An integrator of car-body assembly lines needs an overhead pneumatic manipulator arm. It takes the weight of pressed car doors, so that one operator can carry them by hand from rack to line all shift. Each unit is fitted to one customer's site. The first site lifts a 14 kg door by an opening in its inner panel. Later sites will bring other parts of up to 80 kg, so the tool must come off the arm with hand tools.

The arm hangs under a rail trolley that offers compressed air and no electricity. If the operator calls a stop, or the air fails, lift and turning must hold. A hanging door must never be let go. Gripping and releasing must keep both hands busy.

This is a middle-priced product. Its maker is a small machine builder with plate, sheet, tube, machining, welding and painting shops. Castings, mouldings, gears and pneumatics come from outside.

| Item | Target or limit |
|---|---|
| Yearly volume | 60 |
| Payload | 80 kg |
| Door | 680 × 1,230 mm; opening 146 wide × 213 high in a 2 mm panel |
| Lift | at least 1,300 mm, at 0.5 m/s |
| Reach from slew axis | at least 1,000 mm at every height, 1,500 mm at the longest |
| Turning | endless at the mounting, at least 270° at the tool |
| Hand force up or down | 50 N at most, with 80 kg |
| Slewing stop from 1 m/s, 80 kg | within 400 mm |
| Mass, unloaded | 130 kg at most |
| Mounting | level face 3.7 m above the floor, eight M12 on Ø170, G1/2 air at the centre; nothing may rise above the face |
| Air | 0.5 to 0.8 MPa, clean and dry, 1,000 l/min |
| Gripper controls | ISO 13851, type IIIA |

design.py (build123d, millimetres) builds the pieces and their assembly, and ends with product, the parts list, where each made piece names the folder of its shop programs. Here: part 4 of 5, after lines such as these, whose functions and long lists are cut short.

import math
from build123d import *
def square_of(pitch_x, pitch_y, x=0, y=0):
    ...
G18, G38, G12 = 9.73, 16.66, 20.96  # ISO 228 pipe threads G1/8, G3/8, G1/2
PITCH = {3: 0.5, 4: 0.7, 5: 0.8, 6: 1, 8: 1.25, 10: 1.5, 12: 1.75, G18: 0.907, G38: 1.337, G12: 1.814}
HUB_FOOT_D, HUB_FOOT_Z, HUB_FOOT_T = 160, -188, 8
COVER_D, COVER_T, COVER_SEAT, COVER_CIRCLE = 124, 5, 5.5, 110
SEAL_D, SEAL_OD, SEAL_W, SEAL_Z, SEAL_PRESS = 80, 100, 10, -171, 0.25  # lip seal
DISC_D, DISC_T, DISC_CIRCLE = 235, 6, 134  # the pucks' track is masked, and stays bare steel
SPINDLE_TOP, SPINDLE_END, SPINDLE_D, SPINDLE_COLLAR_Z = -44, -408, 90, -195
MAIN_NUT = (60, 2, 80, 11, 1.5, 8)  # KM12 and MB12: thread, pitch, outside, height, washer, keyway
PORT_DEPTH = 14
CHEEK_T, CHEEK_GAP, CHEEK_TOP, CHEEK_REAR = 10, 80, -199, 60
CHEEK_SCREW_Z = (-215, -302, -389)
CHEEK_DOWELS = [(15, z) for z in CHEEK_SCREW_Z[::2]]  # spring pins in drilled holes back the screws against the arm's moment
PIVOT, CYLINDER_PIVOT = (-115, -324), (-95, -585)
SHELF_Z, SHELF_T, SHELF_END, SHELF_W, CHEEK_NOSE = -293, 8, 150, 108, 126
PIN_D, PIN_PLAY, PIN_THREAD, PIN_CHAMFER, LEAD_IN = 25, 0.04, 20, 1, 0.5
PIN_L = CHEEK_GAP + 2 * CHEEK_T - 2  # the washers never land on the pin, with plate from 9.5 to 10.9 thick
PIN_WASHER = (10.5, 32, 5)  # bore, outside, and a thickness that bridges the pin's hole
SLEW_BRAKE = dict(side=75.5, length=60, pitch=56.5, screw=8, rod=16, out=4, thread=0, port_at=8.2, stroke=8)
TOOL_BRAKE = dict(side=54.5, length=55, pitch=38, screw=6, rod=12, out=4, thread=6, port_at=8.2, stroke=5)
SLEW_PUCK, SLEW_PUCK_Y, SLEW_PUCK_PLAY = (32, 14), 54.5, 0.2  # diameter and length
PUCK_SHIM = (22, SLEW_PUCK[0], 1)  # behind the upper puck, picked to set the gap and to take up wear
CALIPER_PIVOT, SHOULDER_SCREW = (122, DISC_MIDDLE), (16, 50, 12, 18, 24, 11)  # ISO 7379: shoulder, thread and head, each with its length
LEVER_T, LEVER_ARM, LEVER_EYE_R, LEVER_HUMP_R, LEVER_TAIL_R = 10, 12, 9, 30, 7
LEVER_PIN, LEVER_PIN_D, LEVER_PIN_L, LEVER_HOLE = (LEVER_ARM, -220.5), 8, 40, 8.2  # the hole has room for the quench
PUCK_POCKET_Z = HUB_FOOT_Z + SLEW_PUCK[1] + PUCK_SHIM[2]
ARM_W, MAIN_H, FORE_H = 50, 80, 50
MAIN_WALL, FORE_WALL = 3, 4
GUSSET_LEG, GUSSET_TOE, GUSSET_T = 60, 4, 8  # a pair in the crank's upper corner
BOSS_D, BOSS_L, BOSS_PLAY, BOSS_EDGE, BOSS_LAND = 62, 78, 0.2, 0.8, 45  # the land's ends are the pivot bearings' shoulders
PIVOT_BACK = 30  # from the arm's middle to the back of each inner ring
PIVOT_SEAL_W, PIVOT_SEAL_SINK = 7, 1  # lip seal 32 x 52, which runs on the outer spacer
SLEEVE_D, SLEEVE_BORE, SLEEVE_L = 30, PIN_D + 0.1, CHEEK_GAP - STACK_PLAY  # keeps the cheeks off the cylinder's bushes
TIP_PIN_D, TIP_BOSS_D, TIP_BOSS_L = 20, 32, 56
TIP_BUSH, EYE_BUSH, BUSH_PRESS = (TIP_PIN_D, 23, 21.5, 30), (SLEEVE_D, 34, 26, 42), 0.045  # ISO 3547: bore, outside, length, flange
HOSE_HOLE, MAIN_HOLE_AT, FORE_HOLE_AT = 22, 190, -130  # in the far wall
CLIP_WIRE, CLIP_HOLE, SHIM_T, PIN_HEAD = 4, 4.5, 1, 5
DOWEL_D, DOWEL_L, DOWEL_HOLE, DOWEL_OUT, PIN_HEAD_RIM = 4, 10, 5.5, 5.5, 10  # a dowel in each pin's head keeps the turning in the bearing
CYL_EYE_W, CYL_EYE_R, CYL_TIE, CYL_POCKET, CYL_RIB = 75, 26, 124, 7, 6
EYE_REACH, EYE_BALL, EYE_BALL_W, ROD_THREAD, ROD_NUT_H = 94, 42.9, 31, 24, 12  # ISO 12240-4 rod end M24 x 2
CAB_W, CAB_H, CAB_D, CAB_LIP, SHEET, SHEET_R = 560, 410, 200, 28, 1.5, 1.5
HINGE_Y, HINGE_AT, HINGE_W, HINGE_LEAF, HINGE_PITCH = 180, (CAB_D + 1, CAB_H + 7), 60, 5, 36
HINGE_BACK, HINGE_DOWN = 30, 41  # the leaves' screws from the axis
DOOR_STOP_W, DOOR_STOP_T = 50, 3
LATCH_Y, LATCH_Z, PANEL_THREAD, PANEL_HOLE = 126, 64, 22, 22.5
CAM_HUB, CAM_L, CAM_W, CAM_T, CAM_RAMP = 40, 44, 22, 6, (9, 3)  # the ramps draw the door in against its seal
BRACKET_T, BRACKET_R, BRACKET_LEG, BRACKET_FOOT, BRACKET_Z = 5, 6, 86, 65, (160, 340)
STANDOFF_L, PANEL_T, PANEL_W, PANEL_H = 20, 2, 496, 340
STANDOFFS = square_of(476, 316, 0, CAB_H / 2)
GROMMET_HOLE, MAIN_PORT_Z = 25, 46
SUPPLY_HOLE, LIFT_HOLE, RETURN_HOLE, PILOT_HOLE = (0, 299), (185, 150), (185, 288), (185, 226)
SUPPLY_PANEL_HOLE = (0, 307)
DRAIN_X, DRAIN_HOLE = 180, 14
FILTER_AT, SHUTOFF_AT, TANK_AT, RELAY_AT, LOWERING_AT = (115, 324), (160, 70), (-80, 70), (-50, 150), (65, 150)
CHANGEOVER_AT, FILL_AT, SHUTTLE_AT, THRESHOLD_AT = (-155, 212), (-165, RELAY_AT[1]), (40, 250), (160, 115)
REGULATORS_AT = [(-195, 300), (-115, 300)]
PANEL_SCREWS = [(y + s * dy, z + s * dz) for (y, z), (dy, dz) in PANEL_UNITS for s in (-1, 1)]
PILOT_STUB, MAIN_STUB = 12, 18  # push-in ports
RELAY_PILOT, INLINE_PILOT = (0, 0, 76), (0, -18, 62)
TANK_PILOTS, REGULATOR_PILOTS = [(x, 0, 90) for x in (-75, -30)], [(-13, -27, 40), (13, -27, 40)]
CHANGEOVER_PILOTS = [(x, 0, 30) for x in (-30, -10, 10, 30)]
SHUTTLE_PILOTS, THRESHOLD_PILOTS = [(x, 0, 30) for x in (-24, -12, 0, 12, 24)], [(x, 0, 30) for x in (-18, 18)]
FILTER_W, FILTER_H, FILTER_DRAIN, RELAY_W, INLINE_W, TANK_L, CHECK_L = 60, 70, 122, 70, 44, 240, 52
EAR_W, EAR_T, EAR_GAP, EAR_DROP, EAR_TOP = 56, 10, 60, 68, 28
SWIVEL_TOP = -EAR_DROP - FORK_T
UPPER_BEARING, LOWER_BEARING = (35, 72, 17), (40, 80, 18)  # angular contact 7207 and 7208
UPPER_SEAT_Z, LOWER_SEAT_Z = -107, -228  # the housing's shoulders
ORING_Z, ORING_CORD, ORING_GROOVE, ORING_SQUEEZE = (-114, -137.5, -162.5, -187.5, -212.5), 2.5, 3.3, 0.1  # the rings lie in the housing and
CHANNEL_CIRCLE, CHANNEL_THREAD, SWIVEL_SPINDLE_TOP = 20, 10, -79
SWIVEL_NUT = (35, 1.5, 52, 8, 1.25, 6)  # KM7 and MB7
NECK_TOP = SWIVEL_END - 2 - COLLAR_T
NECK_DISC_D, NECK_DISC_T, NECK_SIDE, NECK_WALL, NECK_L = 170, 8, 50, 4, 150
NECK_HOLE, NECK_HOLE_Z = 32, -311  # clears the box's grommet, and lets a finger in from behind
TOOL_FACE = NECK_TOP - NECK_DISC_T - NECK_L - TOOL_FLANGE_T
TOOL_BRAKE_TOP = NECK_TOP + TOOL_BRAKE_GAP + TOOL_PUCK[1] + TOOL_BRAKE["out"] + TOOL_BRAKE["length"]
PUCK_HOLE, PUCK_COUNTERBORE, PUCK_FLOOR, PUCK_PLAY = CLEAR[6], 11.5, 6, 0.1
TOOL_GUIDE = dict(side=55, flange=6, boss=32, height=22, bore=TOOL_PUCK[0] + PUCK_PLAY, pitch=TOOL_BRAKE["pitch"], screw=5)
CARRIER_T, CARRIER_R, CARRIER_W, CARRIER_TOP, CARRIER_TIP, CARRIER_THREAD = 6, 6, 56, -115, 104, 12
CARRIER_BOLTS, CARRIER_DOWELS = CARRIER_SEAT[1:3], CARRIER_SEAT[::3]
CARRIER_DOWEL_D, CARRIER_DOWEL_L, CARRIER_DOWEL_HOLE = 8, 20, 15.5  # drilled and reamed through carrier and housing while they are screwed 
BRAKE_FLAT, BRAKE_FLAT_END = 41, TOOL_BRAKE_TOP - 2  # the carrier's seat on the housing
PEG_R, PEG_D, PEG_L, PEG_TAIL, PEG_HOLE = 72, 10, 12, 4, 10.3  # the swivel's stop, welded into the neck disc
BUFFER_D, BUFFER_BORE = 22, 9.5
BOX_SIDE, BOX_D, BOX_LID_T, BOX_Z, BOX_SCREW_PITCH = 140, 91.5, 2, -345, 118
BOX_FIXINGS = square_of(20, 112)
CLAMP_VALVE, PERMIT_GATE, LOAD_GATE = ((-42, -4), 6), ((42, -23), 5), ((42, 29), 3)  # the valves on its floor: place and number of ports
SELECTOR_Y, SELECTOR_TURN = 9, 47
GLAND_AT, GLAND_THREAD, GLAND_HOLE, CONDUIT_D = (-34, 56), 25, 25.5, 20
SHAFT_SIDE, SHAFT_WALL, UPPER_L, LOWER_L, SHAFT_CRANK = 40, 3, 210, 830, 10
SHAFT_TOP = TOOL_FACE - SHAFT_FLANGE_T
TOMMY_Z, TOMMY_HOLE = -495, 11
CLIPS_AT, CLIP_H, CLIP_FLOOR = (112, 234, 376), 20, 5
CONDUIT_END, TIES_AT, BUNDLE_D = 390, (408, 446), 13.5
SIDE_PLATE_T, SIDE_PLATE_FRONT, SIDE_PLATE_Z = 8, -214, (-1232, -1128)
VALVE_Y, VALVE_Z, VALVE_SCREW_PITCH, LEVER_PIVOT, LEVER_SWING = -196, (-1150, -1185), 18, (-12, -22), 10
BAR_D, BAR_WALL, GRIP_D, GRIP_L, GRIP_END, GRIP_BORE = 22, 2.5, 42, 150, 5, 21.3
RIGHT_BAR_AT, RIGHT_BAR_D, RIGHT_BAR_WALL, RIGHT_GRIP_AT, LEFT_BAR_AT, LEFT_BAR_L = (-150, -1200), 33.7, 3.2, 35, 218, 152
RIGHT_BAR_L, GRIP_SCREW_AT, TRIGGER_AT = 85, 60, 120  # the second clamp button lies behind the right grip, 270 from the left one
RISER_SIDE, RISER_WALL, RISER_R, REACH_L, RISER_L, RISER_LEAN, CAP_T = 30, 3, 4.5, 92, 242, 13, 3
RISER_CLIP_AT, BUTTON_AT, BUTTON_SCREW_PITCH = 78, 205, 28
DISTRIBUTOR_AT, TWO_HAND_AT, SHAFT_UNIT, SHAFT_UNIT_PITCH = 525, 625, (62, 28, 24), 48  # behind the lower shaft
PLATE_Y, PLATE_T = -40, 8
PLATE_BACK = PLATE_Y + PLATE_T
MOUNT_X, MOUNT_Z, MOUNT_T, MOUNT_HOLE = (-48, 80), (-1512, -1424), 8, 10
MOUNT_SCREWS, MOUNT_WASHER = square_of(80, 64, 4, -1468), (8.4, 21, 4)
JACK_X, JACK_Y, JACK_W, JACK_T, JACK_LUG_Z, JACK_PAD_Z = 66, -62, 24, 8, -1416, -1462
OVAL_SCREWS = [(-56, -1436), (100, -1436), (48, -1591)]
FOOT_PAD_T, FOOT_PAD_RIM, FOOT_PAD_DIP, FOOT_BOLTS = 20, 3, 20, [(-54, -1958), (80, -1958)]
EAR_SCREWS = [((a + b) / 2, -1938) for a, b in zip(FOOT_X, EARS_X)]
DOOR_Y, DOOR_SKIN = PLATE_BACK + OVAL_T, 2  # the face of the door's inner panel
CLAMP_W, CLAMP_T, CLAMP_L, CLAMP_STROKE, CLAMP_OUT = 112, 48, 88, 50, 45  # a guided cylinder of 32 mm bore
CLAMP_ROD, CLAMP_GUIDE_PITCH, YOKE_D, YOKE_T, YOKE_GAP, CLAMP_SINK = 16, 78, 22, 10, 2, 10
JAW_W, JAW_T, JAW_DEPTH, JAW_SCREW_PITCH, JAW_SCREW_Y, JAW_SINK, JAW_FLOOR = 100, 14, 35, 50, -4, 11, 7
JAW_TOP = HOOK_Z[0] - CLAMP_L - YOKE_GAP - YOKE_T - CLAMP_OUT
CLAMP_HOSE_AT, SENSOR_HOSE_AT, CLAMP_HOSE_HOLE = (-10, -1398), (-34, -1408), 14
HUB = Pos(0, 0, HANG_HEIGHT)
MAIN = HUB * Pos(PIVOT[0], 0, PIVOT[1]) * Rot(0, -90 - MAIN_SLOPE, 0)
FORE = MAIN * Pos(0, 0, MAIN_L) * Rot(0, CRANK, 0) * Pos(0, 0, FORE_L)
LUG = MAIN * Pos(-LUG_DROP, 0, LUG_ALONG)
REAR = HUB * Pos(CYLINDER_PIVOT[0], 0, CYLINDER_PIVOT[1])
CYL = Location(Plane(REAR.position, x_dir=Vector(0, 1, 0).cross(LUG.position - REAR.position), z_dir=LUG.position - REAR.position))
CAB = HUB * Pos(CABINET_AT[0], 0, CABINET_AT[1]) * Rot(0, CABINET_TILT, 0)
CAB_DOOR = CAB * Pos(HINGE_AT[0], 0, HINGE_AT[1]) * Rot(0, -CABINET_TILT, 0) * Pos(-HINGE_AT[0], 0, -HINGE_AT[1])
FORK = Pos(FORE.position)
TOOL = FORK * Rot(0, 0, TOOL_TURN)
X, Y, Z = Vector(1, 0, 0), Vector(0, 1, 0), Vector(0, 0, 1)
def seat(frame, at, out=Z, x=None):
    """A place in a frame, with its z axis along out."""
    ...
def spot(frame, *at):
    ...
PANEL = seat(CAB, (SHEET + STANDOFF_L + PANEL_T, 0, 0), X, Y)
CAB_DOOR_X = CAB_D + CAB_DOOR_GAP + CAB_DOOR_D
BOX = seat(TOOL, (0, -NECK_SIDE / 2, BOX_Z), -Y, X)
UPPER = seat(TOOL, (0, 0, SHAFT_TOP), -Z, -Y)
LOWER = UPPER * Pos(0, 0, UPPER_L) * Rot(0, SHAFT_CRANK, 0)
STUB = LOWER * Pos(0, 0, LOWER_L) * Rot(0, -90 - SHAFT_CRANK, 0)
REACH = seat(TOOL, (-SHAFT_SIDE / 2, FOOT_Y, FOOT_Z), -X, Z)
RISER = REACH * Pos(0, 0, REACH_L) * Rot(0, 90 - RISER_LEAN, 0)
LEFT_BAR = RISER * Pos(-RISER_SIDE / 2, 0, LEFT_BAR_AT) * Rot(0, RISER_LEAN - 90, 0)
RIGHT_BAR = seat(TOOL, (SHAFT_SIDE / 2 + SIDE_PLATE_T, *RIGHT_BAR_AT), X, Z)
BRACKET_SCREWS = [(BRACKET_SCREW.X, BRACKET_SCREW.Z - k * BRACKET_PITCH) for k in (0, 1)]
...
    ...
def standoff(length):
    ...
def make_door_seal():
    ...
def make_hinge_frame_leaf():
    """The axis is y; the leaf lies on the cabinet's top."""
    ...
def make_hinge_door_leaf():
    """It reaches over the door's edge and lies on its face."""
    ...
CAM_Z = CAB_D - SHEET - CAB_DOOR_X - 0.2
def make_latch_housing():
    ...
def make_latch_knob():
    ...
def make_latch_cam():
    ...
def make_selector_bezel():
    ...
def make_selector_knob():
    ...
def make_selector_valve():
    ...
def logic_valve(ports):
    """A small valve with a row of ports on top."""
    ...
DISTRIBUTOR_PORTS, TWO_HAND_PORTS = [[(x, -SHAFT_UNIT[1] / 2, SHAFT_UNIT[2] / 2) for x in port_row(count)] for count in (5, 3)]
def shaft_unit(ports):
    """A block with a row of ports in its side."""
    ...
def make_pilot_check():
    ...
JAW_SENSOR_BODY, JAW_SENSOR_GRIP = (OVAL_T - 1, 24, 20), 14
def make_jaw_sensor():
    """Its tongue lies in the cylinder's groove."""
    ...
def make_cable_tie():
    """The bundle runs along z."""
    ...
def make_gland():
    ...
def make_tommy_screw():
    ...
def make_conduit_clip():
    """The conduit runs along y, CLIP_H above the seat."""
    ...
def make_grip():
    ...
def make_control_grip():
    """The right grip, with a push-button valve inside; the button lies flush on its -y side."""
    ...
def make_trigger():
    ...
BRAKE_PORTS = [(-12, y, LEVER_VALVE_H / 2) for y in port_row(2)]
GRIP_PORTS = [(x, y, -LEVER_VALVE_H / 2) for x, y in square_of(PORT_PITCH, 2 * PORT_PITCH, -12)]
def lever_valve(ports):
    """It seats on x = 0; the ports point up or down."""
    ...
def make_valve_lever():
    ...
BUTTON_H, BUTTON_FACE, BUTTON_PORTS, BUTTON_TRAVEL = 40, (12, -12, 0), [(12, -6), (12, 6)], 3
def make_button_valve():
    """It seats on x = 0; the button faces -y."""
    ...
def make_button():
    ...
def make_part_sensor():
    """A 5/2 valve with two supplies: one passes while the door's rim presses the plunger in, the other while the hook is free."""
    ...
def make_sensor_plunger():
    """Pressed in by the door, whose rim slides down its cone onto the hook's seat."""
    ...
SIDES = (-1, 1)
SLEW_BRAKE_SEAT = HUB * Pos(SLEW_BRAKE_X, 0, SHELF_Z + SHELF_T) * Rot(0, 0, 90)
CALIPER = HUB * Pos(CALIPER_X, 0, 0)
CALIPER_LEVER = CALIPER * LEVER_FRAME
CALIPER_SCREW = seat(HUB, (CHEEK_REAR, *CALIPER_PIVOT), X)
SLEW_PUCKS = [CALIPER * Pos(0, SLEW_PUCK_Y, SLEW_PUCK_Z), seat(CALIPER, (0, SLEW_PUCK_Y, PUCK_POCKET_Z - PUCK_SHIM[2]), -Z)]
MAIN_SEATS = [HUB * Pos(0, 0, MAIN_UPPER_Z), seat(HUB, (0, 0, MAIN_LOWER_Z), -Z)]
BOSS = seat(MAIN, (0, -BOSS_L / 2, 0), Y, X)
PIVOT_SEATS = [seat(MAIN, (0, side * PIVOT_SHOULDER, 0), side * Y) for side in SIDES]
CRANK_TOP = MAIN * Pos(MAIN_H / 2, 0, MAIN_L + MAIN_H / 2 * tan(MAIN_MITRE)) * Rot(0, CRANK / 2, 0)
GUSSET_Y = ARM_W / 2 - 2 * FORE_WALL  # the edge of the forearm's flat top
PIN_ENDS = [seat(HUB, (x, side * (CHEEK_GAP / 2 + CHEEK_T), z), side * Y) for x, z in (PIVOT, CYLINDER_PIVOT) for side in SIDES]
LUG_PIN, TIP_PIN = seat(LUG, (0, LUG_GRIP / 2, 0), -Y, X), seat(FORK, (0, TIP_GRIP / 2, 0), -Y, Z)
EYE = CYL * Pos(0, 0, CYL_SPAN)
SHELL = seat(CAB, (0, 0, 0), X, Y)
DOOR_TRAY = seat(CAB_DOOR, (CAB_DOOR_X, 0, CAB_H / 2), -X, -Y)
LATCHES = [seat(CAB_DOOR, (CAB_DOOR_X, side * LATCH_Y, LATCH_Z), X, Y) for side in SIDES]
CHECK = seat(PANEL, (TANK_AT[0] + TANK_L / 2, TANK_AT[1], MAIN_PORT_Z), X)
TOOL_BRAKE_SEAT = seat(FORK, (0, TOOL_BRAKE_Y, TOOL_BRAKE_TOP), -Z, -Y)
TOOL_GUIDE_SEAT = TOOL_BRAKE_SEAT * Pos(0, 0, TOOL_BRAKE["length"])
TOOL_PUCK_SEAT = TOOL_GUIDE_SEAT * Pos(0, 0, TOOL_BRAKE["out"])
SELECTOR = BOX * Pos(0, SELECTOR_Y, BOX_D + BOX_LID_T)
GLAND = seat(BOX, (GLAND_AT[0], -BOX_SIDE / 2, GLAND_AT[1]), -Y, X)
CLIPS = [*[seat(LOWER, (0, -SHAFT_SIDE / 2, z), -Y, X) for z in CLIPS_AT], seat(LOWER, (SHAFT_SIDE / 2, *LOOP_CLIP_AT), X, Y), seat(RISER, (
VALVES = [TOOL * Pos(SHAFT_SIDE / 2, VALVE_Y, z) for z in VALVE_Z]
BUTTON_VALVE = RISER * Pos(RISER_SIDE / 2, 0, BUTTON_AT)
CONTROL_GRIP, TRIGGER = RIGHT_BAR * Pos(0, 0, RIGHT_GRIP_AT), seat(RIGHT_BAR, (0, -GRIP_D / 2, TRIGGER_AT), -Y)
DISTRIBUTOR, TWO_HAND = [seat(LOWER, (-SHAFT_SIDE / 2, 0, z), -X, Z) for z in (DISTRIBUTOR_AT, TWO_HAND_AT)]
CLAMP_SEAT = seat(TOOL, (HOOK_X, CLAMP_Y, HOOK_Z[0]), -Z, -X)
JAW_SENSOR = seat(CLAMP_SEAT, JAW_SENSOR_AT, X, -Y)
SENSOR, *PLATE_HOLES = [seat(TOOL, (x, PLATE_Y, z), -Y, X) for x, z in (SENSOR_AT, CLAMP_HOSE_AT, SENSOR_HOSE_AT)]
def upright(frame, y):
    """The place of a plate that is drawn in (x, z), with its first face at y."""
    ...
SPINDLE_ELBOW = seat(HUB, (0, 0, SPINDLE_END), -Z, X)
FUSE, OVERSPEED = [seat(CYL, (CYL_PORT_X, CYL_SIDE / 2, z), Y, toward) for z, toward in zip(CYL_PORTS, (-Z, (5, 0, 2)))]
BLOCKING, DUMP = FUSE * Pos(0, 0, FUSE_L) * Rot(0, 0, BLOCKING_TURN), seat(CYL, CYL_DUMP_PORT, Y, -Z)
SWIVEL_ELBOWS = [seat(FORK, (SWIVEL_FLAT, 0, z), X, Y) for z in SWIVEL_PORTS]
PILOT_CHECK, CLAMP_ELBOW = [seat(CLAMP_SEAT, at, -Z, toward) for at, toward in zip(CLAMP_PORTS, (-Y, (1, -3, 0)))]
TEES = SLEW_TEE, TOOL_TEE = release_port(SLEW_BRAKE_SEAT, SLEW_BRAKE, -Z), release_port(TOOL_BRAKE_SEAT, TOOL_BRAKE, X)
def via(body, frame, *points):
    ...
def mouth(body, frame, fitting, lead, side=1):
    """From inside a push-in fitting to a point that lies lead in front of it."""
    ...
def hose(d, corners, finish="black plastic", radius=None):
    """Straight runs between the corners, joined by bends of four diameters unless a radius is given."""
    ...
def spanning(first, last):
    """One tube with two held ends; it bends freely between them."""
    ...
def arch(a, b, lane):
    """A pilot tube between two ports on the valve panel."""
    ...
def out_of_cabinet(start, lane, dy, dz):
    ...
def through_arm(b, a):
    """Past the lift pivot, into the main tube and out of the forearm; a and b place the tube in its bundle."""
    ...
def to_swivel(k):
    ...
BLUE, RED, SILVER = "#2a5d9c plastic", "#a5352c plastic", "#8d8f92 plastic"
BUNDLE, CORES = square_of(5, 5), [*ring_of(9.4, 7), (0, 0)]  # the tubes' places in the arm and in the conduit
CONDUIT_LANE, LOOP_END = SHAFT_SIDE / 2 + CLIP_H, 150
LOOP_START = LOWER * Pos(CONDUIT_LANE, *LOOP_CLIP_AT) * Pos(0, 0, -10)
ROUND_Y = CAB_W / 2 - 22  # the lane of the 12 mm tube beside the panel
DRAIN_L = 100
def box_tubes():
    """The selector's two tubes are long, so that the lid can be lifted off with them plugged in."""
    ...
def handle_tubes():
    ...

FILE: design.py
def make_hoses():
    h = MAIN_PORT_Z
    filter_y, filter_z = FILTER_AT

    def port(at, width, side):
        return (at[0] + side * (width / 2 + 4), at[1], h)

    mains = [
        hose(12, mouth("head", SPINDLE_ELBOW, MAIN_ELBOW, 0)[:1] + via("head", PANEL, (0, filter_z, h), port(FILTER_AT, FILTER_W, -1))),
        hose(12, via("head", PANEL, port(FILTER_AT, FILTER_W, 1), (ROUND_Y, filter_z, h), (ROUND_Y, SHUTOFF_AT[1], h), port(SHUTOFF_AT, INLINE_W, 1))),
        hose(12, via("head", PANEL, port(SHUTOFF_AT, INLINE_W, -1)) + via("head", CHECK, (0, 0, CHECK_L + 4))),
        hose(12, via("head", PANEL, port(TANK_AT, TANK_L, -1), (-ROUND_Y, TANK_AT[1], h), (-ROUND_Y, FILL_AT[1], h), port(FILL_AT, INLINE_W, -1))),
        hose(12, via("head", PANEL, port(FILL_AT, INLINE_W, 1), port(RELAY_AT, RELAY_W, -1))),
        hose(12, via("head", PANEL, port(RELAY_AT, RELAY_W, 1), port(LOWERING_AT, INLINE_W, -1))),
        spanning(hose(12, via("head", PANEL, port(LOWERING_AT, INLINE_W, 1), (*LIFT_HOLE, h), (*LIFT_HOLE, -PANEL_T - STANDOFF_L - SHEET))),
                 hose(12, via("cylinder", BLOCKING, (BLOCKING_REACH + MAIN_STUB, 0, BLOCKING_AXIS), (BLOCKING_REACH + 4, 0, BLOCKING_AXIS)))),
        hose(12, mouth("cylinder", OVERSPEED, (BANJO_AXIS, BANJO_REACH + MAIN_STUB), 150) + via("arm", HUB, (-405, 150, -392)) + via("head", PANEL, (*RETURN_HOLE, -190), (*RETURN_HOLE, -4)), radius=250),
        hose(8, via("head", PANEL, (filter_y, filter_z - FILTER_DRAIN + MAIN_STUB - 4, h), (filter_y, filter_z - FILTER_DRAIN - 16, h)) + via("head", CAB, (DRAIN_X, filter_y, 60), (DRAIN_X, filter_y, -16))
             + [("head", spot(CAB, DRAIN_X, filter_y, -16) + Vector(-8, 0, 16 - DRAIN_L))])]
    pilots = [
        arch((TANK_AT, TANK_PILOTS[0]), (REGULATORS_AT[0], REGULATOR_PILOTS[0]), 120),
        arch((TANK_AT, TANK_PILOTS[1]), (REGULATORS_AT[1], REGULATOR_PILOTS[0]), 120),
        arch((REGULATORS_AT[0], REGULATOR_PILOTS[1]), (CHANGEOVER_AT, CHANGEOVER_PILOTS[0]), 72),
        arch((REGULATORS_AT[1], REGULATOR_PILOTS[1]), (CHANGEOVER_AT, CHANGEOVER_PILOTS[1]), 84),
        arch((CHANGEOVER_AT, CHANGEOVER_PILOTS[2]), (RELAY_AT, RELAY_PILOT), 132),
        arch((CHANGEOVER_AT, CHANGEOVER_PILOTS[3]), (SHUTTLE_AT, SHUTTLE_PILOTS[0]), 62),
        arch((SHUTTLE_AT, SHUTTLE_PILOTS[2]), (LOWERING_AT, INLINE_PILOT), 92),
        arch((SHUTOFF_AT, INLINE_PILOT), (THRESHOLD_AT, THRESHOLD_PILOTS[0]), 110),
        hose(4, out_of_cabinet((SHUTTLE_AT, SHUTTLE_PILOTS[3]), 132, -3, -3) + via("head", HUB, (-45, 105, -510)) + via("cylinder", DUMP, *[Vector(DUMP_PILOT) + X * out for out in (50, 4)]), SILVER)]
    starts = [((SHUTTLE_AT, SHUTTLE_PILOTS[4]), 96, -3, 3), ((THRESHOLD_AT, THRESHOLD_PILOTS[1]), 84, 3, -3), ((SHUTTLE_AT, SHUTTLE_PILOTS[1]), 120, 3, 3)]  # PERMIT, SUPPLY, LOAD
    arm = [hose(4, out_of_cabinet(*start) + through_arm(*BUNDLE[k]) + to_swivel(k), SILVER) for k, start in enumerate(starts)]
    run = [
        hose(4, mouth("fork", SWIVEL_ELBOWS[3], LONG_ELBOW, 16) + mouth("fork", TOOL_TEE, PILOT_ELBOW, 16)[::-1], SILVER),
        hose(4, mouth("head", SLEW_TEE, PILOT_ELBOW, 14, -1) + via("head", HUB, (161, 36, -200), (150, 70, -290), (20, 90, -290)) + through_arm(*BUNDLE[3]) + via("fork", FORK, (36, 92, -60)) + mouth("fork", TOOL_TEE, PILOT_ELBOW, 18, -1)[::-1], SILVER),
        hose(4, mouth("head", SLEW_TEE, PILOT_ELBOW, 16) + via("head", HUB, (161, 100, -276), (70, 170, -295), (20, 205, -380)) + via("cylinder", BLOCKING, (0, 0, BLOCKING_H + 50), (0, 0, BLOCKING_H + 4)), SILVER)]
    button = [hose(4, via("tool", RISER, *[(RISER_SIDE / 2 + CLIP_H, 0.4 * y, LOOP_END + z) for z in (-6, 4)]) + via("tool", BUTTON_VALVE, *[(x, y, -BUTTON_H / 2 - z) for z in (PILOT_STUB + 4, 4)])) for x, y in BUTTON_PORTS]
    conduits = [
        hose(CONDUIT_D, via("tool", GLAND, (0, 0, -8), (0, 0, 72)) + via("tool", TOOL, (GLAND_AT[0], 36, -600), (CONDUIT_LANE, 36, -680)) + via("tool", LOWER, (0, -CONDUIT_LANE, CLIPS_AT[0] - 38), (0, -CONDUIT_LANE, CONDUIT_END))),
        hose(CONDUIT_D, via("tool", LOOP_START, (0, 0, 0), (0, 0, 57)) + via("tool", TOOL, (23, -234, -1381), (-23, -199, -1454), (-67, -158, -1444))
             + via("tool", RISER, (RISER_SIDE / 2 + CLIP_H, 0, 53), (RISER_SIDE / 2 + CLIP_H, 0, LOOP_END)), radius=60)]
    return mains + pilots + arm + run + button + conduits + box_tubes() + handle_tubes()


if __name__ == "__main__":
    cheek, lug, fork_ear, cabinet_side, pivot_pin = make_cheek(), make_lug(), make_fork_ear(), make_cabinet_side(), make_pivot_pin()
    outer_spacer, eye_spacer, main_cup, main_cone, clinch_nut = make_outer_spacer(), make_eye_spacer(), make_main_cup(), make_main_cone(), make_clinch_nut()
    m5x8, m5x10, m8x16, m8x20 = screw("ISO7380", 5, 8), screw("ISO7380", 5, 10), screw("ISO4762", 8, 16), screw("ISO4762", 8, 20)
    pin_washer, m6x16, m8_lock_nut, m10_lock_nut = make_pin_washer(), screw("ISO4762", 6, 16), nut(8, 13, 6.8, 2.4), nut(10, 16, 8.4, 3)
    pilot_stud, tee = fitting_stud(*PILOT_ELBOW), fitting_body(*PILOT_ELBOW, tee=True)
    balance_regulator, valve_lever, conduit_clip, crank_gusset = make_balance_regulator(), make_valve_lever(), make_conduit_clip(), make_crank_gusset()
    shelf_gusset, slew_brake_puck, door_stop = make_shelf_gusset(), make_slew_brake_puck(), make_door_stop()
    outer_face = CHEEK_GAP / 2 + CHEEK_T

    assembly = Compound(children=[
        HUB * make_hub_housing(),  # Hub housing-1
        *[place * main_cup for place in MAIN_SEATS],  # Main bearing cup
        *[place * main_cone for place in MAIN_SEATS],  # Main bearing cone
        HUB * Pos(0, 0, SEAL_Z - SEAL_W) * make_lip_seal(),  # Lip seal-1
        HUB * make_main_spindle(),  # Main spindle-1
        HUB * Pos(0, 0, MAIN_NUT_Z) * tab_washer(*MAIN_NUT),  # Main tab washer-1
        *[HUB * Pos(0, 0, MAIN_NUT_Z + MAIN_NUT[4] + k * MAIN_NUT[3]) * slotted_nut(*MAIN_NUT) for k in (0, 1)],  # Main nut
        HUB * Pos(0, 0, SPINDLE_TOP) * make_union_rotor(),  # Union rotor-1
        HUB * Pos(0, 0, SPINDLE_TOP) * make_union_stator(),  # Union stator-1
        HUB * Pos(0, 0, -COVER_SEAT) * make_hub_cover(),  # Hub cover-1
        *[HUB * Pos(x, y, COVER_T - COVER_SEAT) * screw("ISO10642", 5, 12) for x, y in COVER_SCREWS],  # Cover screw
        seat(HUB, (0, 0, HUB_FOOT_Z), -Z, X) * make_slew_brake_disc(),  # Slew brake disc-1
        *[seat(HUB, (x, y, HUB_FOOT_Z - DISC_T), -Z) * screw("ISO10642", 6, 16) for x, y in DISC_SCREWS],  # Disc screw
        SPINDLE_ELBOW * fitting_stud(*MAIN_ELBOW),  # Main elbow stud-1
        SPINDLE_ELBOW * fitting_body(*MAIN_ELBOW),  # Main elbow-1

        *[upright(HUB, y) * cheek for y in (-CHEEK_GAP / 2, outer_face)],  # Cheek
        *[seat(HUB, (0, side * outer_face, z), side * Y) * screw("ISO4762", 12, 25) for side in SIDES for z in CHEEK_SCREW_Z[:2]],  # Cheek screw
        *[seat(HUB, (x, side * outer_face, z), side * Y) * make_spring_pin() for side in SIDES for x, z in CHEEK_DOWELS],  # Cheek dowel
        HUB * Pos(0, 0, SHELF_Z) * make_brake_shelf(),  # Brake shelf-1
        *[upright(HUB * Pos(CHEEK_REAR, 0, SHELF_Z + SHELF_T), y) * shelf_gusset for y in (-CHEEK_GAP / 2, outer_face)],  # Shelf gusset
        seat(HUB, (CHEEK_REAR - CHEEK_T, 0, 0), X, Y) * make_caliper_lug(),  # Caliper lug-1
        SLEW_BRAKE_SEAT * brake_body(**SLEW_BRAKE),  # Slew brake cylinder-1
        SLEW_BRAKE_SEAT * brake_rod(**SLEW_BRAKE),  # Slew brake rod-1
        *[seat(HUB, (x, y, SHELF_Z), -Z) * m8x20 for x, y in SHELF_SCREWS],  # Shelf screw
        CALIPER * make_caliper(),  # Caliper-1
        CALIPER_SCREW * make_caliper_screw(),  # Caliper screw-1
        seat(CALIPER_LEVER, (-LEVER_T / 2, 0, 0), X, Y) * make_caliper_lever(),  # Caliper lever-1
        seat(CALIPER_LEVER, (-LEVER_PIN_L / 2, *LEVER_PIN), X) * dowel(LEVER_PIN_D, LEVER_PIN_L),  # Caliper pin-1
        *[place * slew_brake_puck for place in SLEW_PUCKS],  # Slew brake puck
        CALIPER * Pos(0, SLEW_PUCK_Y, PUCK_POCKET_Z - PUCK_SHIM[2]) * washer(*PUCK_SHIM),  # Puck shim-1
        *[place * pilot_stud for place in TEES],  # Tee stud
        *[place * tee for place in TEES],  # Tee
        *[seat(HUB, (x, -PIN_L / 2, z), Y) * pivot_pin for x, z in (PIVOT, CYLINDER_PIVOT)],  # Pivot pin
        *[place * pin_washer for place in PIN_ENDS],  # Pin washer
        *[place * Pos(0, 0, PIN_WASHER[2]) * screw("ISO7380", 10, 20) for place in PIN_ENDS],  # Pin screw
        seat(REAR, (0, -SLEEVE_L / 2, 0), Y) * make_cylinder_sleeve(),  # Cylinder sleeve-1

        MAIN * make_main_tube(),  # Main tube-1
        FORE * make_forearm(),  # Forearm-1
        *[seat(CRANK_TOP, (0, y, 0), Y, Z) * crank_gusset for y in (-GUSSET_Y, GUSSET_Y - GUSSET_T)],  # Crank gusset
        BOSS * make_pivot_boss(),  # Pivot boss-1
        seat(FORE, (0, -TIP_BOSS_L / 2, 0), Y) * make_tip_boss(),  # Tip boss-1
        *[seat(LUG, (0, y, 0), Y, Z) * lug for y in (-LUG_GRIP / 2, ARM_W / 2)],  # Lug
        *[place * make_pivot_cup() for place in PIVOT_SEATS],  # Pivot bearing outer ring
        *[place * make_pivot_cone() for place in PIVOT_SEATS],  # Pivot bearing inner ring
        BOSS * Pos(0, 0, (BOSS_L - INNER_SPACER_L) / 2) * make_inner_spacer(),  # Inner spacer-1
        *[seat(MAIN, (0, side * (BOSS_L / 2 - PIVOT_SEAL_SINK), 0), -side * Y) * make_pivot_seal() for side in SIDES],  # Pivot seal
        *[seat(MAIN, (0, side * PIVOT_BACK, 0), side * Y) * outer_spacer for side in SIDES],  # Outer spacer
        *[seat(FORE, (0, side * TIP_BOSS_L / 2, 0), side * Y) * flanged_bush(*TIP_BUSH) for side in SIDES],  # Tip bush
        seat(MAIN, (0, ARM_W / 2, MAIN_HOLE_AT), Y) * grommet(HOSE_HOLE, HOSE_HOLE - 6, MAIN_WALL),  # Arm grommet-1
        seat(FORE, (0, ARM_W / 2, FORE_HOLE_AT), Y) * grommet(HOSE_HOLE, HOSE_HOLE - 6, FORE_WALL, 1.5),  # Forearm grommet-1

        CYL * make_lift_cylinder(),  # Lift cylinder-1
        CYL * make_barrel(),  # Cylinder barrel-1
        CYL * make_piston_rod(),  # Piston rod-1
        *[seat(CYL, (0, side * CYL_EYE_W / 2, 0), side * Y) * flanged_bush(*EYE_BUSH) for side in SIDES],  # Cylinder bush
        FUSE * make_air_fuse(),  # Air fuse-1
        OVERSPEED * make_overspeed_valve(),  # Overspeed valve-1
        BLOCKING * make_blocking_valve(),  # Blocking valve-1
        DUMP * make_dump_valve(),  # Dump valve-1
        CYL * Pos(0, 0, ROD_SHOULDER) * nut(ROD_THREAD, 36, ROD_NUT_H),  # Rod nut-1
        EYE * make_rod_eye(),  # Rod eye-1
        EYE * make_rod_eye_ball(),  # Rod eye ball-1
        *[seat(LUG, (0, side * EYE_BALL_W / 2, 0), side * Y) * eye_spacer for side in SIDES],  # Eye spacer
        LUG_PIN * make_lug_pin(),  # Lug pin-1
        *[pin * Pos(x, 0, -PIN_HEAD) * dowel(DOWEL_D, DOWEL_L) for pin, x in ((LUG_PIN, PIN_D / 2 + DOWEL_OUT), (TIP_PIN, -TIP_PIN_D / 2 - DOWEL_OUT))],  # Dowel
        LUG_PIN * Pos(0, 0, LUG_GRIP) * washer(PIN_D, 35, SHIM_T),  # Lug shim-1
        LUG_PIN * Pos(0, 0, LUG_GRIP + CLIP_SEAT) * Rot(0, 0, 180) * r_clip(PIN_D),  # Lug clip-1

        SHELL * make_cabinet_shell(),  # Cabinet shell-1
        *[seat(CAB, (0, side * CAB_W / 2, CAB_H / 2), -side * Y, X) * cabinet_side for side in SIDES],  # Cabinet side
        upright(CAB, -outer_face) * make_near_bracket(),  # Near bracket-1
        seat(CAB, (0, outer_face, 0), Y, X) * make_far_bracket(),  # Far bracket-1
        *[seat(SHELL, (y, z, -BRACKET_T), -Z) * screw("ISO4017", 8, 20) for y, z in BRACKET_BOLTS],  # Cabinet bolt
        *[SHELL * Pos(y, z, SHEET) * washer(8.4, 24, 2) for y, z in BRACKET_BOLTS],  # Cabinet washer
        *[SHELL * Pos(y, z, SHEET + 2) * m8_lock_nut for y, z in BRACKET_BOLTS],  # Cabinet nut
        *[seat(CAB, (BRACKET_SCREWS[0][0], side * (outer_face + BRACKET_T), BRACKET_SCREWS[0][1]), side * Y) * screw("ISO4762", 12, 30) for side in SIDES],  # Upper bracket screw
        *[seat(CAB, (BRACKET_SCREWS[1][0], side * (outer_face + BRACKET_T), BRACKET_SCREWS[1][1]), side * Y) * screw("ISO4762", 10, 16) for side in SIDES],  # Lower bracket screw
        *[seat(SHELL, (*at, 0), -Z) * grommet(GROMMET_HOLE, 19, SHEET) for at in (SUPPLY_HOLE, LIFT_HOLE, RETURN_HOLE, PILOT_HOLE)],  # Grommet
        seat(CAB, (DRAIN_X, FILTER_AT[0], 0), -Z) * grommet(DRAIN_HOLE, 10, SHEET),  # Drain grommet-1
        *[SHELL * Pos(y, z, SHEET) * standoff(STANDOFF_L) for y, z in STANDOFFS],  # Panel standoff
        *[seat(SHELL, (y, z, 0), -Z) * m5x8 for y, z in STANDOFFS],  # Standoff screw
        PANEL * Pos(0, 0, -PANEL_T) * make_valve_panel(),  # Valve panel-1
        *[PANEL * Pos(y, z) * m5x8 for y, z in STANDOFFS],  # Panel screw
        *[PANEL * Pos(*at) * grommet(GROMMET_HOLE, 19, PANEL_T) for at in (SUPPLY_PANEL_HOLE, LIFT_HOLE, PILOT_HOLE)],  # Panel grommet
        PANEL * Pos(*FILTER_AT) * make_filter_regulator(),  # Filter regulator-1
        PANEL * Pos(*SHUTOFF_AT) * make_shutoff_valve(),  # Shut-off valve-1
        PANEL * Pos(*TANK_AT) * make_reservoir(),  # Reservoir-1
        CHECK * make_check_valve(),  # Check valve-1
        PANEL * Pos(*RELAY_AT) * make_relay(),  # Relay-1
        PANEL * Pos(*LOWERING_AT) * make_lowering_valve(),  # Lowering valve-1
        *[PANEL * Pos(*at) * balance_regulator for at in REGULATORS_AT],  # Balance regulator
        PANEL * Pos(*CHANGEOVER_AT) * spool_valve(CHANGEOVER_PILOTS),  # Changeover valve-1
        PANEL * Pos(*FILL_AT) * make_fill_throttle(),  # Fill throttle-1
        PANEL * Pos(*SHUTTLE_AT) * spool_valve(SHUTTLE_PILOTS),  # Shuttle valve-1
        PANEL * Pos(*THRESHOLD_AT) * spool_valve(THRESHOLD_PILOTS),  # Threshold valve-1
        PANEL * Pos(*RETURN_HOLE) * make_throttle(),  # Throttle-1
        *[seat(PANEL, (y, z, -PANEL_T), -Z) * m5x10 for y, z in PANEL_SCREWS],  # Valve unit screw
        DOOR_TRAY * make_cabinet_door(),  # Cabinet door-1
        DOOR_TRAY * Pos(0, 0, SHEET) * make_door_seal(),  # Door seal-1
        *[CAB * Pos(HINGE_AT[0], side * HINGE_Y, HINGE_AT[1]) * make_hinge_frame_leaf() for side in SIDES],  # Hinge frame leaf
        *[CAB_DOOR * Pos(HINGE_AT[0], side * HINGE_Y, HINGE_AT[1]) * make_hinge_door_leaf() for side in SIDES],  # Hinge door leaf
        *[seat(CAB, (HINGE_AT[0] - HINGE_BACK, y, CAB_H - SHEET), -Z) * clinch_nut for y in HINGE_SCREW_Y],  # Shell clinch nut
        *[DOOR_TRAY * Pos(x, y, SHEET) * clinch_nut for x, y in DOOR_HINGE_HOLES],  # Door clinch nut
        *[CAB * Pos(HINGE_AT[0] - HINGE_BACK, y, CAB_H + HINGE_LEAF) * m5x10 for y in HINGE_SCREW_Y],  # Frame hinge screw
        *[seat(CAB_DOOR, (CAB_DOOR_X + HINGE_LEAF, side * HINGE_Y, HINGE_AT[1]), X, Y) * door_stop for side in SIDES],  # Door stop
        *[seat(DOOR_TRAY, (x, y, -HINGE_LEAF - DOOR_STOP_T), -Z) * screw("ISO7380", 5, 12) for x, y in DOOR_HINGE_HOLES],  # Door hinge screw
        *[place * make_latch_housing() for place in LATCHES],  # Latch housing
        *[place * make_latch_knob() for place in LATCHES],  # Latch knob
        *[seat(place, (0, 0, -SHEET), -Z) * nut(PANEL_THREAD, 27, 5) for place in LATCHES],  # Latch nut
        *[place * Pos(0, 0, CAM_Z) * make_latch_cam() for place in LATCHES],  # Latch cam
        *[seat(place, (0, 0, CAM_Z - CAM_T), -Z) * m5x10 for place in LATCHES],  # Cam screw

        FORK * Pos(0, 0, SWIVEL_TOP) * make_fork_flange(),  # Fork flange-1
        *[upright(FORK, y) * fork_ear for y in (-EAR_GAP / 2, TIP_GRIP / 2)],  # Fork ear
        TIP_PIN * make_tip_pin(),  # Tip pin-1
        TIP_PIN * Pos(0, 0, TIP_GRIP) * washer(TIP_PIN_D, 28, SHIM_T),  # Tip shim-1
        TIP_PIN * Pos(0, 0, TIP_GRIP + CLIP_SEAT) * r_clip(TIP_PIN_D),  # Tip clip-1
        *[FORK * Pos(x, y, -EAR_DROP) * screw("ISO4017", 10, 55) for x, y in FORK_BOLTS],  # Fork bolt
        *[seat(FORK, (x, y, SWIVEL_NECK_Z), -Z) * m10_lock_nut for x, y in FORK_BOLTS],  # Fork nut
        FORK * make_swivel_housing(),  # Swivel housing-1
        FORK * RAMP * make_tip_buffer(),  # Tip buffer-1
        *[place * fitting_stud(*LONG_ELBOW) for place in SWIVEL_ELBOWS],  # Swivel elbow stud
        *[place * fitting_body(*LONG_ELBOW) for place in SWIVEL_ELBOWS],  # Swivel elbow
        FORK * Pos(0, 0, UPPER_SEAT_Z) * angular_ring(UPPER_BEARING, True),  # Upper bearing outer ring-1
        TOOL * Pos(0, 0, UPPER_SEAT_Z) * angular_ring(UPPER_BEARING, False),  # Upper bearing inner ring-1
        FORK * Pos(0, 0, LOWER_RING_Z) * angular_ring(LOWER_BEARING, True),  # Lower bearing outer ring-1
        TOOL * Pos(0, 0, LOWER_RING_Z) * angular_ring(LOWER_BEARING, False),  # Lower bearing inner ring-1
        TOOL * make_swivel_spindle(),  # Swivel spindle-1
        *[FORK * Pos(0, 0, z) * make_o_ring() for z in ORING_Z],  # O-ring
        TOOL * Pos(0, 0, SWIVEL_NUT_Z) * tab_washer(*SWIVEL_NUT),  # Swivel tab washer-1
        TOOL * Pos(0, 0, SWIVEL_NUT_Z + SWIVEL_NUT[4]) * slotted_nut(*SWIVEL_NUT),  # Swivel nut-1
        *[TOOL * Pos(x, y, SWIVEL_SPINDLE_TOP) * make_channel_plug() for x, y in CHANNELS],  # Channel plug
        *[seat(TOOL, (x, y, SWIVEL_SPINDLE_END), -Z) * make_channel_fitting() for x, y in CHANNELS],  # Channel fitting
        TOOL * Pos(0, 0, NECK_TOP - NECK_DISC_T) * make_neck_disc(),  # Neck disc-1
        TOOL * make_neck_tube(),  # Neck tube-1
        TOOL * Pos(0, 0, TOOL_FACE) * make_tool_flange(),  # Tool flange-1
        *[seat(TOOL, (x, y, NECK_TOP - NECK_DISC_T), -Z) * screw("ISO10642", 8, 20) for x, y in COLLAR_SCREWS],  # Collar screw
        TOOL * Pos(PEG_R, 0, NECK_TOP) * make_stop_peg(),  # Stop peg-1
        TOOL * Pos(PEG_R, 0, NECK_TOP) * washer(BUFFER_BORE, BUFFER_D, PEG_L),  # Stop buffer-1
        seat(FORK, (0, BRAKE_FLAT, TOOL_BRAKE_TOP), Z, -Y) * make_brake_carrier(),  # Brake carrier-1
        *[seat(FORK, (x, BRAKE_FLAT + CARRIER_T, z), Y) * m8x16 for x, z in CARRIER_BOLTS],  # Carrier screw
        *[seat(FORK, (x, BRAKE_FLAT + CARRIER_T, z), -Y) * dowel(CARRIER_DOWEL_D, CARRIER_DOWEL_L) for x, z in CARRIER_DOWELS],  # Carrier dowel
        TOOL_BRAKE_SEAT * brake_body(**TOOL_BRAKE),  # Tool brake cylinder-1
        TOOL_BRAKE_SEAT * brake_rod(**TOOL_BRAKE),  # Tool brake rod-1
        TOOL_GUIDE_SEAT * make_tool_puck_guide(),  # Tool puck guide-1

        *[TOOL_GUIDE_SEAT * Pos(x, y, TOOL_GUIDE["flange"]) * screw("ISO4762", 5, 70) for x, y in square_of(TOOL_GUIDE["pitch"], TOOL_GUIDE["pitch"])],  # Tool brake screw
        TOOL_PUCK_SEAT * make_tool_brake_puck(),  # Tool brake puck-1
        TOOL_PUCK_SEAT * Pos(0, 0, PUCK_FLOOR) * washer(6.4, 11, 1.6),  # Tool puck washer-1
        TOOL_PUCK_SEAT * Pos(0, 0, PUCK_FLOOR + 1.6) * m6x16,  # Tool puck screw-1

        BOX * make_selector_box(),  # Selector box-1
        *[BOX * Pos(x, y, SHEET) * screw("ISO7380", 4, 6) for x, y in BOX_FIXINGS],  # Box screw
        BOX * Pos(0, NECK_HOLE_Z - BOX_Z, SHEET) * grommet(GROMMET_HOLE, 19, SHEET),  # Box grommet-1
        *[BOX * Pos(x, y, SHEET) * standoff(BOX_D - SHEET) for x, y in BOX_POSTS],  # Box post
        *[seat(BOX, (x, y, 0), -Z) * m5x8 for x, y in BOX_POSTS],  # Post screw
        BOX * Pos(*CLAMP_VALVE[0], SHEET) * logic_valve(CLAMP_VALVE[1]),  # Clamp valve-1
        BOX * Pos(*PERMIT_GATE[0], SHEET) * logic_valve(PERMIT_GATE[1]),  # Permit gate-1
        BOX * Pos(*LOAD_GATE[0], SHEET) * logic_valve(LOAD_GATE[1]),  # Load gate-1
        *[seat(BOX, (x, y, 0), -Z) * m5x8 for x, y in BLOCK_SCREWS],  # Block screw
        GLAND * make_gland(),  # Gland-1
        seat(GLAND, (0, 0, -SHEET), -Z, X) * nut(GLAND_THREAD, 30, 5),  # Gland nut-1
        BOX * Pos(0, 0, BOX_D) * make_selector_lid(),  # Selector lid-1
        *[BOX * Pos(x, y, BOX_D + BOX_LID_T) * m5x8 for x, y in BOX_POSTS],  # Lid screw
        SELECTOR * make_selector_bezel(),  # Selector bezel-1
        SELECTOR * Rot(0, 0, SELECTOR_TURN) * make_selector_knob(),  # Selector knob-1
        SELECTOR * make_selector_valve(),  # Selector valve-1

        TOOL * Pos(0, 0, SHAFT_TOP) * make_shaft_flange(),  # Shaft flange-1
        *[seat(TOOL, (x, y, SHAFT_TOP), -Z) * screw("ISO4762", 10, 20) for x, y in TOOL_SCREWS],  # Shaft screw
        seat(TOOL, (SHAFT_SIDE / 2, 0, TOMMY_Z), X, -Z) * make_tommy_screw(),  # Tommy screw-1
        seat(TOOL, (-SHAFT_SIDE / 2, 0, TOMMY_Z), -X) * m10_lock_nut,  # Tommy nut-1
        UPPER * make_upper_shaft(),  # Upper shaft-1
        LOWER * make_lower_shaft(),  # Lower shaft-1
        STUB * make_shaft_stub(),  # Shaft stub-1
        upright(TOOL, PLATE_Y) * make_mount_plate(),  # Mount plate-1
        TOOL * Pos(JACK_X, PLATE_Y - MOUNT_T, JACK_PAD_Z) * make_jack_pad(),  # Jack pad-1
        seat(TOOL, (SHAFT_SIDE / 2, 0, 0), X, Y) * make_handle_plate(),  # Handle plate-1
        RIGHT_BAR * make_right_bar(),  # Right bar-1
        REACH * make_handle_reach(),  # Handle reach-1
        RISER * make_handle_riser(),  # Handle riser-1
        RISER * Pos(0, 0, RISER_L) * make_riser_cap(),  # Riser cap-1
        LEFT_BAR * make_left_bar(),  # Left bar-1
        LEFT_BAR * Pos(0, 0, LEFT_BAR_L + GRIP_END - GRIP_L) * make_grip(),  # Grip-1
        CONTROL_GRIP * make_control_grip(),  # Control grip-1
        TRIGGER * make_trigger(),  # Trigger-1
        seat(RIGHT_BAR, (0, 1 - GRIP_D / 2, GRIP_SCREW_AT), -Y) * screw("ISO7380", 4, 8),  # Grip screw-1
        DISTRIBUTOR * shaft_unit(DISTRIBUTOR_PORTS),  # Distributor-1
        TWO_HAND * shaft_unit(TWO_HAND_PORTS),  # Two-hand valve-1
        *[seat(LOWER, (-SHAFT_SIDE / 2 - SHAFT_UNIT[2], 0, z), -X) * screw("ISO4762", 4, 30) for z in SHAFT_UNIT_SCREWS],  # Shaft unit screw
        *[place * conduit_clip for place in CLIPS],  # Conduit clip
        *[place * Pos(0, 0, CLIP_FLOOR) * screw("ISO7380", 3, 8) for place in CLIPS],  # Clip screw
        *[LOWER * Pos(0, -CONDUIT_LANE, z) * Rot(0, 0, -90) * make_cable_tie() for z in TIES_AT],  # Cable tie
        VALVES[0] * lever_valve(BRAKE_PORTS),  # Brake valve-1
        VALVES[0] * Pos(*LEVER_PIVOT) * valve_lever,  # Brake lever-1
        VALVES[1] * lever_valve(GRIP_PORTS),  # Grip valve-1
        VALVES[1] * Pos(*LEVER_PIVOT) * valve_lever,  # Grip lever-1
        *[seat(TOOL, (SHAFT_SIDE / 2 + SIDE_PLATE_T, y, z), X) * screw("ISO7380", 4, 16) for y, z in VALVE_SCREWS],  # Lever valve screw
        BUTTON_VALVE * make_button_valve(),  # Button valve-1
        seat(BUTTON_VALVE, BUTTON_FACE, -Y) * make_button(),  # Button-1
        *[seat(BUTTON_VALVE, (2 * BUTTON_FACE[0], 0, z - BUTTON_AT), X) * screw("ISO7380", 3, 30) for z in BUTTON_SCREWS],  # Button valve screw

        upright(TOOL, PLATE_BACK) * make_gripper_plate(),  # Gripper plate-1
        *[place * grommet(CLAMP_HOSE_HOLE, CLAMP_HOSE_HOLE - 3, PLATE_T) for place in (RIGHT_BAR, *PLATE_HOLES)],  # Plate grommet
        *[seat(TOOL, (x, PLATE_Y - MOUNT_T, z), -Y) * washer(*MOUNT_WASHER) for x, z in MOUNT_SCREWS],  # Mount washer
        *[seat(TOOL, (x, PLATE_Y - MOUNT_T - MOUNT_WASHER[2], z), -Y) * m8x20 for x, z in MOUNT_SCREWS],  # Mount screw
        TOOL * Pos(JACK_X, PLATE_Y, JACK_LUG_Z) * make_jack_lug(),  # Jack lug-1
        TOOL * Pos(JACK_X, JACK_Y, JACK_PAD_Z + JACK_T + 60) * screw("ISO4017", 8, 60),  # Jack screw-1
        TOOL * Pos(JACK_X, JACK_Y, JACK_LUG_Z + JACK_T) * nut(8, 13, 6.8),  # Jack nut-1
        upright(TOOL, DOOR_Y) * make_oval_pad(),  # Oval pad-1
        *[seat(TOOL, (x, DOOR_Y, z), Y) * screw("ISO10642", 6, 20) for x, z in OVAL_SCREWS],  # Oval pad screw
        upright(TOOL, PLATE_BACK + FOOT_PAD_T) * make_foot_pad(),  # Foot pad-1
        *[seat(TOOL, (x, PLATE_BACK + FOOT_PAD_T, z), Y) * screw("ISO10642", 8, 40) for x, z in FOOT_BOLTS],  # Foot screw
        *[seat(TOOL, (x, PLATE_Y, z), -Y) * m8_lock_nut for x, z in FOOT_BOLTS],  # Foot nut
        *[seat(TOOL, (x, PLATE_BACK + FOOT_PAD_T, z), Y) * screw("ISO10642", 6, 30) for x, z in EAR_SCREWS],  # Ear screw
        TOOL * Pos(HOOK_X, 0, 0) * make_hook(),  # Hook-1
        *[seat(TOOL, (x, PLATE_Y, z), -Y) * screw("ISO7380", 8, 25) for x, z in HOOK_SCREWS],  # Hook screw
        CLAMP_SEAT * make_clamp_cylinder(),  # Clamp cylinder-1
        CLAMP_SEAT * Pos(0, 0, CLAMP_OUT) * make_clamp_rod(),  # Clamp rod-1
        *[seat(TOOL, (x, PLATE_BACK + CLAMP_T - CLAMP_SINK, z), Y) * screw("ISO4762", 6, 45) for x, z in CLAMP_SCREWS],  # Clamp screw
        PILOT_CHECK * make_pilot_check(),  # Pilot check-1
        CLAMP_ELBOW * pilot_stud,  # Clamp elbow stud-1
        CLAMP_ELBOW * fitting_body(*PILOT_ELBOW),  # Clamp elbow-1
        JAW_SENSOR * make_jaw_sensor(),  # Jaw sensor-1
        JAW_SENSOR * Pos(0, 0, JAW_SENSOR_GRIP) * screw("ISO7380", 3, 20),  # Jaw sensor screw-1
        TOOL * Pos(HOOK_X, 0, 0) * make_jaw(),  # Jaw-1
        *[seat(TOOL, (HOOK_X + x, y, JAW_TOP - JAW_FLOOR), -Z) * m6x16 for x, y in JAW_SCREWS],  # Jaw screw
        SENSOR * make_part_sensor(),  # Part sensor-1
        SENSOR * make_sensor_plunger(),  # Sensor plunger-1
        TOOL * make_car_door(),  # Car door-1
    ])

    YELLOW, GREY, WHITE, ZINC, BLACK, BRIGHT = "#e3b411 paint", "#c9cacb paint", "#e4e4ea paint", "zinc steel", "black plastic", "ground steel"
    S355, S235, DC01, ALLOY, ALU, ALU_SHEET = "structural steel S355", "mild steel S235", "steel DC01", "alloy steel 42CrMo4", "aluminium 6061-T6", "aluminium 5052-H32"
    MADE = {
        "Hub housing": ("steel C45", ZINC), "Hub cover": (S235, ZINC), "Slew brake disc": (S355, ZINC), "Main spindle": (ALLOY, "blackened steel"),
        "Cheek": (S355, YELLOW), "Brake shelf": (S355, YELLOW), "Shelf gusset": (S355, YELLOW), "Pivot pin": (ALLOY, ZINC), "Pin washer": (ALLOY, ZINC), "Cylinder sleeve": (ALLOY, ZINC),
        "Caliper lug": (S355, YELLOW), "Caliper": (ALU, "anodised aluminium"), "Caliper lever": ("steel C45", ZINC), "Tool puck guide": (ALU, "anodised aluminium"), "Crank gusset": (S355, YELLOW),
        "Main tube": (S355, YELLOW), "Forearm": (S355, YELLOW), "Pivot boss": (S355, YELLOW), "Tip boss": (S355, YELLOW), "Lug": (S355, YELLOW),
        "Inner spacer": (S235, ZINC), "Outer spacer": (ALLOY, "blackened steel"), "Eye spacer": (S235, ZINC), "Lug pin": (ALLOY, ZINC), "Tip pin": (ALLOY, ZINC),
        "Cabinet shell": (ALU_SHEET, GREY), "Cabinet side": (ALU_SHEET, GREY), "Cabinet door": (ALU_SHEET, GREY), "Door stop": (S355, ZINC), "Valve panel": ("galvanised steel DX51D", ZINC),
        "Near bracket": (S235, YELLOW), "Far bracket": (S235, YELLOW), "Fork flange": (S355, YELLOW), "Fork ear": (S355, YELLOW),
        "Swivel housing": (ALU, "anodised aluminium"), "Swivel spindle": (ALLOY, "nickel"), "Neck disc": (S355, ZINC), "Neck tube": (S355, ZINC), "Tool flange": (S355, ZINC),
        "Stop peg": (S355, ZINC), "Brake carrier": (S235, ZINC), "Tool brake puck": ("phenolic laminate", "#5b4a3c plastic"), "Selector box": (DC01, WHITE), "Selector lid": (DC01, WHITE),
        "Shaft flange": (S355, YELLOW), "Upper shaft": (S355, YELLOW), "Lower shaft": (S355, YELLOW), "Shaft stub": (S355, YELLOW), "Mount plate": (S355, YELLOW),
        "Jack pad": (S355, YELLOW), "Handle plate": (S355, YELLOW), "Right bar": (S235, YELLOW), "Left bar": (S235, YELLOW), "Handle reach": (S235, YELLOW),
        "Handle riser": (S235, YELLOW), "Riser cap": (S235, YELLOW), "Gripper plate": (S355, YELLOW), "Jack lug": (S355, YELLOW),
        "Oval pad": ("acetal (POM)", "#8b9097 plastic"), "Foot pad": ("acetal (POM)", "#e6e0d6 plastic"), "Hook": (ALU, "anodised aluminium"), "Jaw": (ALU, "anodised aluminium")}
    STANDARD = {
        "ISO7380 M3x8": ["Clip screw"], "ISO7380 M3x20": ["Jaw sensor screw"], "ISO7380 M3x30": ["Button valve screw"],
        "ISO7380 M4x6": ["Box screw"], "ISO7380 M4x8": ["Grip screw"], "ISO7380 M4x16": ["Lever valve screw"],
        "ISO7380 M5x8": ["Standoff screw", "Panel screw", "Post screw", "Block screw", "Lid screw"],
        "ISO7380 M5x10": ["Valve unit screw", "Frame hinge screw", "Cam screw"], "ISO7380 M5x12": ["Door hinge screw"],
        "ISO7380 M8x25": ["Hook screw"], "ISO7380 M10x20": ["Pin screw"],
        "ISO4762 M4x30": ["Shaft unit screw"], "ISO4762 M5x70": ["Tool brake screw"], "ISO4762 M6x16": ["Tool puck screw", "Jaw screw"], "ISO4762 M6x45": ["Clamp screw"],
        "ISO4762 M8x20": ["Shelf screw", "Mount screw"], "ISO4762 M8x16": ["Carrier screw"], "ISO4762 M10x20": ["Shaft screw"],
        "ISO4762 M10x16": ["Lower bracket screw"], "ISO4762 M12x25": ["Cheek screw"], "ISO4762 M12x30": ["Upper bracket screw"],
        "ISO10642 M5x12": ["Cover screw"], "ISO10642 M6x16": ["Disc screw"], "ISO10642 M6x20": ["Oval pad screw"], "ISO10642 M6x30": ["Ear screw"],
        "ISO10642 M8x20": ["Collar screw"], "ISO10642 M8x40": ["Foot screw"],
        "ISO4017 M8x20": ["Cabinet bolt"], "ISO4017 M8x60": ["Jack screw"], "ISO4017 M10x55": ["Fork bolt"],
        "ISO4032 M8": ["Jack nut"], "ISO4035 M24x2": ["Rod nut"], "ISO7040 M8": ["Cabinet nut", "Foot nut"], "ISO7040 M10": ["Fork nut", "Tommy nut"],
        "ISO2338 4x10": ["Dowel"], "CLINCH M5": ["Shell clinch nut", "Door clinch nut"], "ORING 38x2.5": ["O-ring"]}

    def thread(d, at, into, depth, male=False, pitch=None):
        return {"male": male, "d": d, "pitch": pitch or PITCH[d], "from": list(at), "to": list(Vector(at) + depth * into)}

    def stud(d, length, pitch=None):
        return thread(d, (0, 0, 0), -Z, length, True, pitch)

    def foot_threads(offset):
        return [thread(5, (s * offset[0], s * offset[1], 0), Z, 10) for s in SIDES]

    def brake_threads(side, length, pitch, screw, port_at, **_):
        ends = [thread(screw, (x, y, z), into, 2 * screw) for x, y in square_of(pitch, pitch) for z, into in ((0, Z), (length, -Z))]
        return [thread(G18, (0, -side / 2, length - port_at), Y, 7.5), *ends]

    def logic_threads(valve):
        return foot_threads((0, port_row(valve[1])[0]))

    def rod_thread(unit):
        return thread(unit["thread"], (0, 0, unit["length"] + unit["out"]), -Z, 1.8 * unit["thread"])

    def unit(name, material, finish, grams, *threads, **more):
        return {"bought": name, "material": material, "finish": finish, "grams": grams, **({"threads": list(threads)} if threads else {}), **more}

    TAPER, UNION, LIFT = "taper roller bearing 32012, 60 x 95 x 23", "rotary air union G1/2 with hexagon socket, 10 bar", "short-built air cylinder 140 x 250, barrel let into its caps, cushioned ends, rear eye, two rear ports, low friction, 10 bar"
    UPPER_BALLS, LOWER_BALLS = "sealed angular contact ball bearing 7207, 35 x 72 x 17", "sealed angular contact ball bearing 7208, 40 x 80 x 18"
    PIVOT_ROLLERS = "taper roller bearing 30205, 25 x 52 x 16.25"
    SLEW_UNIT, TOOL_UNIT = "spring-applied brake cylinder 63 x 8, one piston, 1,000 N, free at 4.5 bar", "spring-applied brake cylinder 40 x 5, two pistons, 950 N, free at 4.5 bar"
    CLAMP_UNIT, HAND_UNIT = "guided air cylinder 32 x 50, two guide rods in slide bearings, ports in its rear face, magnet for a switch on its side", "control grip 42 x 150 for 33.7 mm tube, with 3/2 push-button valve, spring return, 4 mm ports"
    BIG_ELBOW, SMALL_ELBOW, TEE_UNIT = "push-in elbow G1/2, 12 mm tube, swivelling", "push-in elbow G1/8, 4 mm tube, swivelling", "push-in tee G1/8, 4 mm tube, swivelling"
    TALL_ELBOW, PLUNGER_VALVE = "extended push-in elbow G1/8, 4 mm tube, swivelling", "5/2 plunger valve M12 for two supplies, cone head, spring return, 4 mm ports, twin push-in at one inlet, switches after 1.5 of 4 mm"
    ROD_END, HINGE, LATCH, TURN_KNOB = "rod end ISO 12240-4, 25 mm bore, M24 x 2", "cranked torque hinge 60 mm, 4 N m", "quarter-turn latch M22 with wing knob", "selector head 22 mm, two detents, long lever"
    BRAKE_VALVE, GRIP_VALVE, PUSH_VALVE = "3/2 lever valve, detented, 4 mm ports", "5/2 lever valve, detented, 4 mm ports, twin push-in at one outlet", "3/2 push-button valve with guard, spring return, 4 mm ports"
    STEEL, RACE, DIECAST, BRASS, NICKEL, PA = "steel", "bearing steel 100Cr6", "aluminium", "brass", "nickel-plated brass", "PA6"
    BOUGHT = {
        "Main bearing cup": unit(TAPER, RACE, BRIGHT, 170), "Main bearing cone": unit(TAPER, RACE, BRIGHT, 420),
        "Lip seal": unit("rotary shaft seal 80 x 100 x 10", "rubber NBR", "black rubber", 45),
        "Main tab washer": unit("tab washer MB12", STEEL, ZINC, 25), "Swivel tab washer": unit("tab washer MB7", STEEL, ZINC, 11),
        "Main nut": unit("slotted nut KM12, M60 x 2", STEEL, "steel", 170, thread(60, (0, 0, 0), Z, MAIN_NUT[3], pitch=2)),
        "Swivel nut": unit("slotted nut KM7, M35 x 1.5", STEEL, "steel", 60, thread(35, (0, 0, 0), Z, SWIVEL_NUT[3], pitch=1.5)),
        "Union rotor": unit(UNION, "stainless steel 304", "steel", 75, stud(G12, 10)), "Union stator": unit(UNION, BRASS, NICKEL, 280, thread(G12, (0, 0, UNION_TOP), -Z, PORT_DEPTH)),
        "Main elbow stud": unit(BIG_ELBOW, BRASS, NICKEL, 40, stud(G12, MAIN_ELBOW[2])), "Main elbow": unit(BIG_ELBOW, "PBT-GF30", BLACK, 14),
        "Clamp elbow stud": unit(SMALL_ELBOW, BRASS, NICKEL, 8, stud(G18, PILOT_ELBOW[2])), "Clamp elbow": unit(SMALL_ELBOW, "PBT-GF30", BLACK, 3),
        "Swivel elbow stud": unit(TALL_ELBOW, BRASS, NICKEL, 12, stud(G18, LONG_ELBOW[2])), "Swivel elbow": unit(TALL_ELBOW, "PBT-GF30", BLACK, 6),
        "Tee stud": unit(TEE_UNIT, BRASS, NICKEL, 8, stud(G18, PILOT_ELBOW[2])), "Tee": unit(TEE_UNIT, "PBT-GF30", BLACK, 4),
        "Slew brake cylinder": unit(SLEW_UNIT, DIECAST, "anodised aluminium", 820, *brake_threads(**SLEW_BRAKE)), "Slew brake rod": unit(SLEW_UNIT, STEEL, "chrome", 190),
        "Slew brake puck": unit("brake puck 32 x 14, sintered lining on a steel back, friction 0.35 or more on dry steel", STEEL, "bronze", 80),
        "Puck shim": unit("shim ring 22 x 32 x 1, DIN 988", STEEL, "steel", 3),
        "Caliper screw": unit("shoulder screw ISO 7379 16 x 50, M12, 12.9", STEEL, "blackened steel", 130, stud(*SHOULDER_SCREW[2:4])),
        "Caliper pin": unit("hardened dowel pin ISO 8734 8 x 40", RACE, BRIGHT, 16), "Carrier dowel": unit("hardened dowel pin ISO 8734 8 x 20", RACE, BRIGHT, 8),
        "Pivot bearing outer ring": unit(PIVOT_ROLLERS, RACE, BRIGHT, 58), "Pivot bearing inner ring": unit(PIVOT_ROLLERS, RACE, BRIGHT, 95),
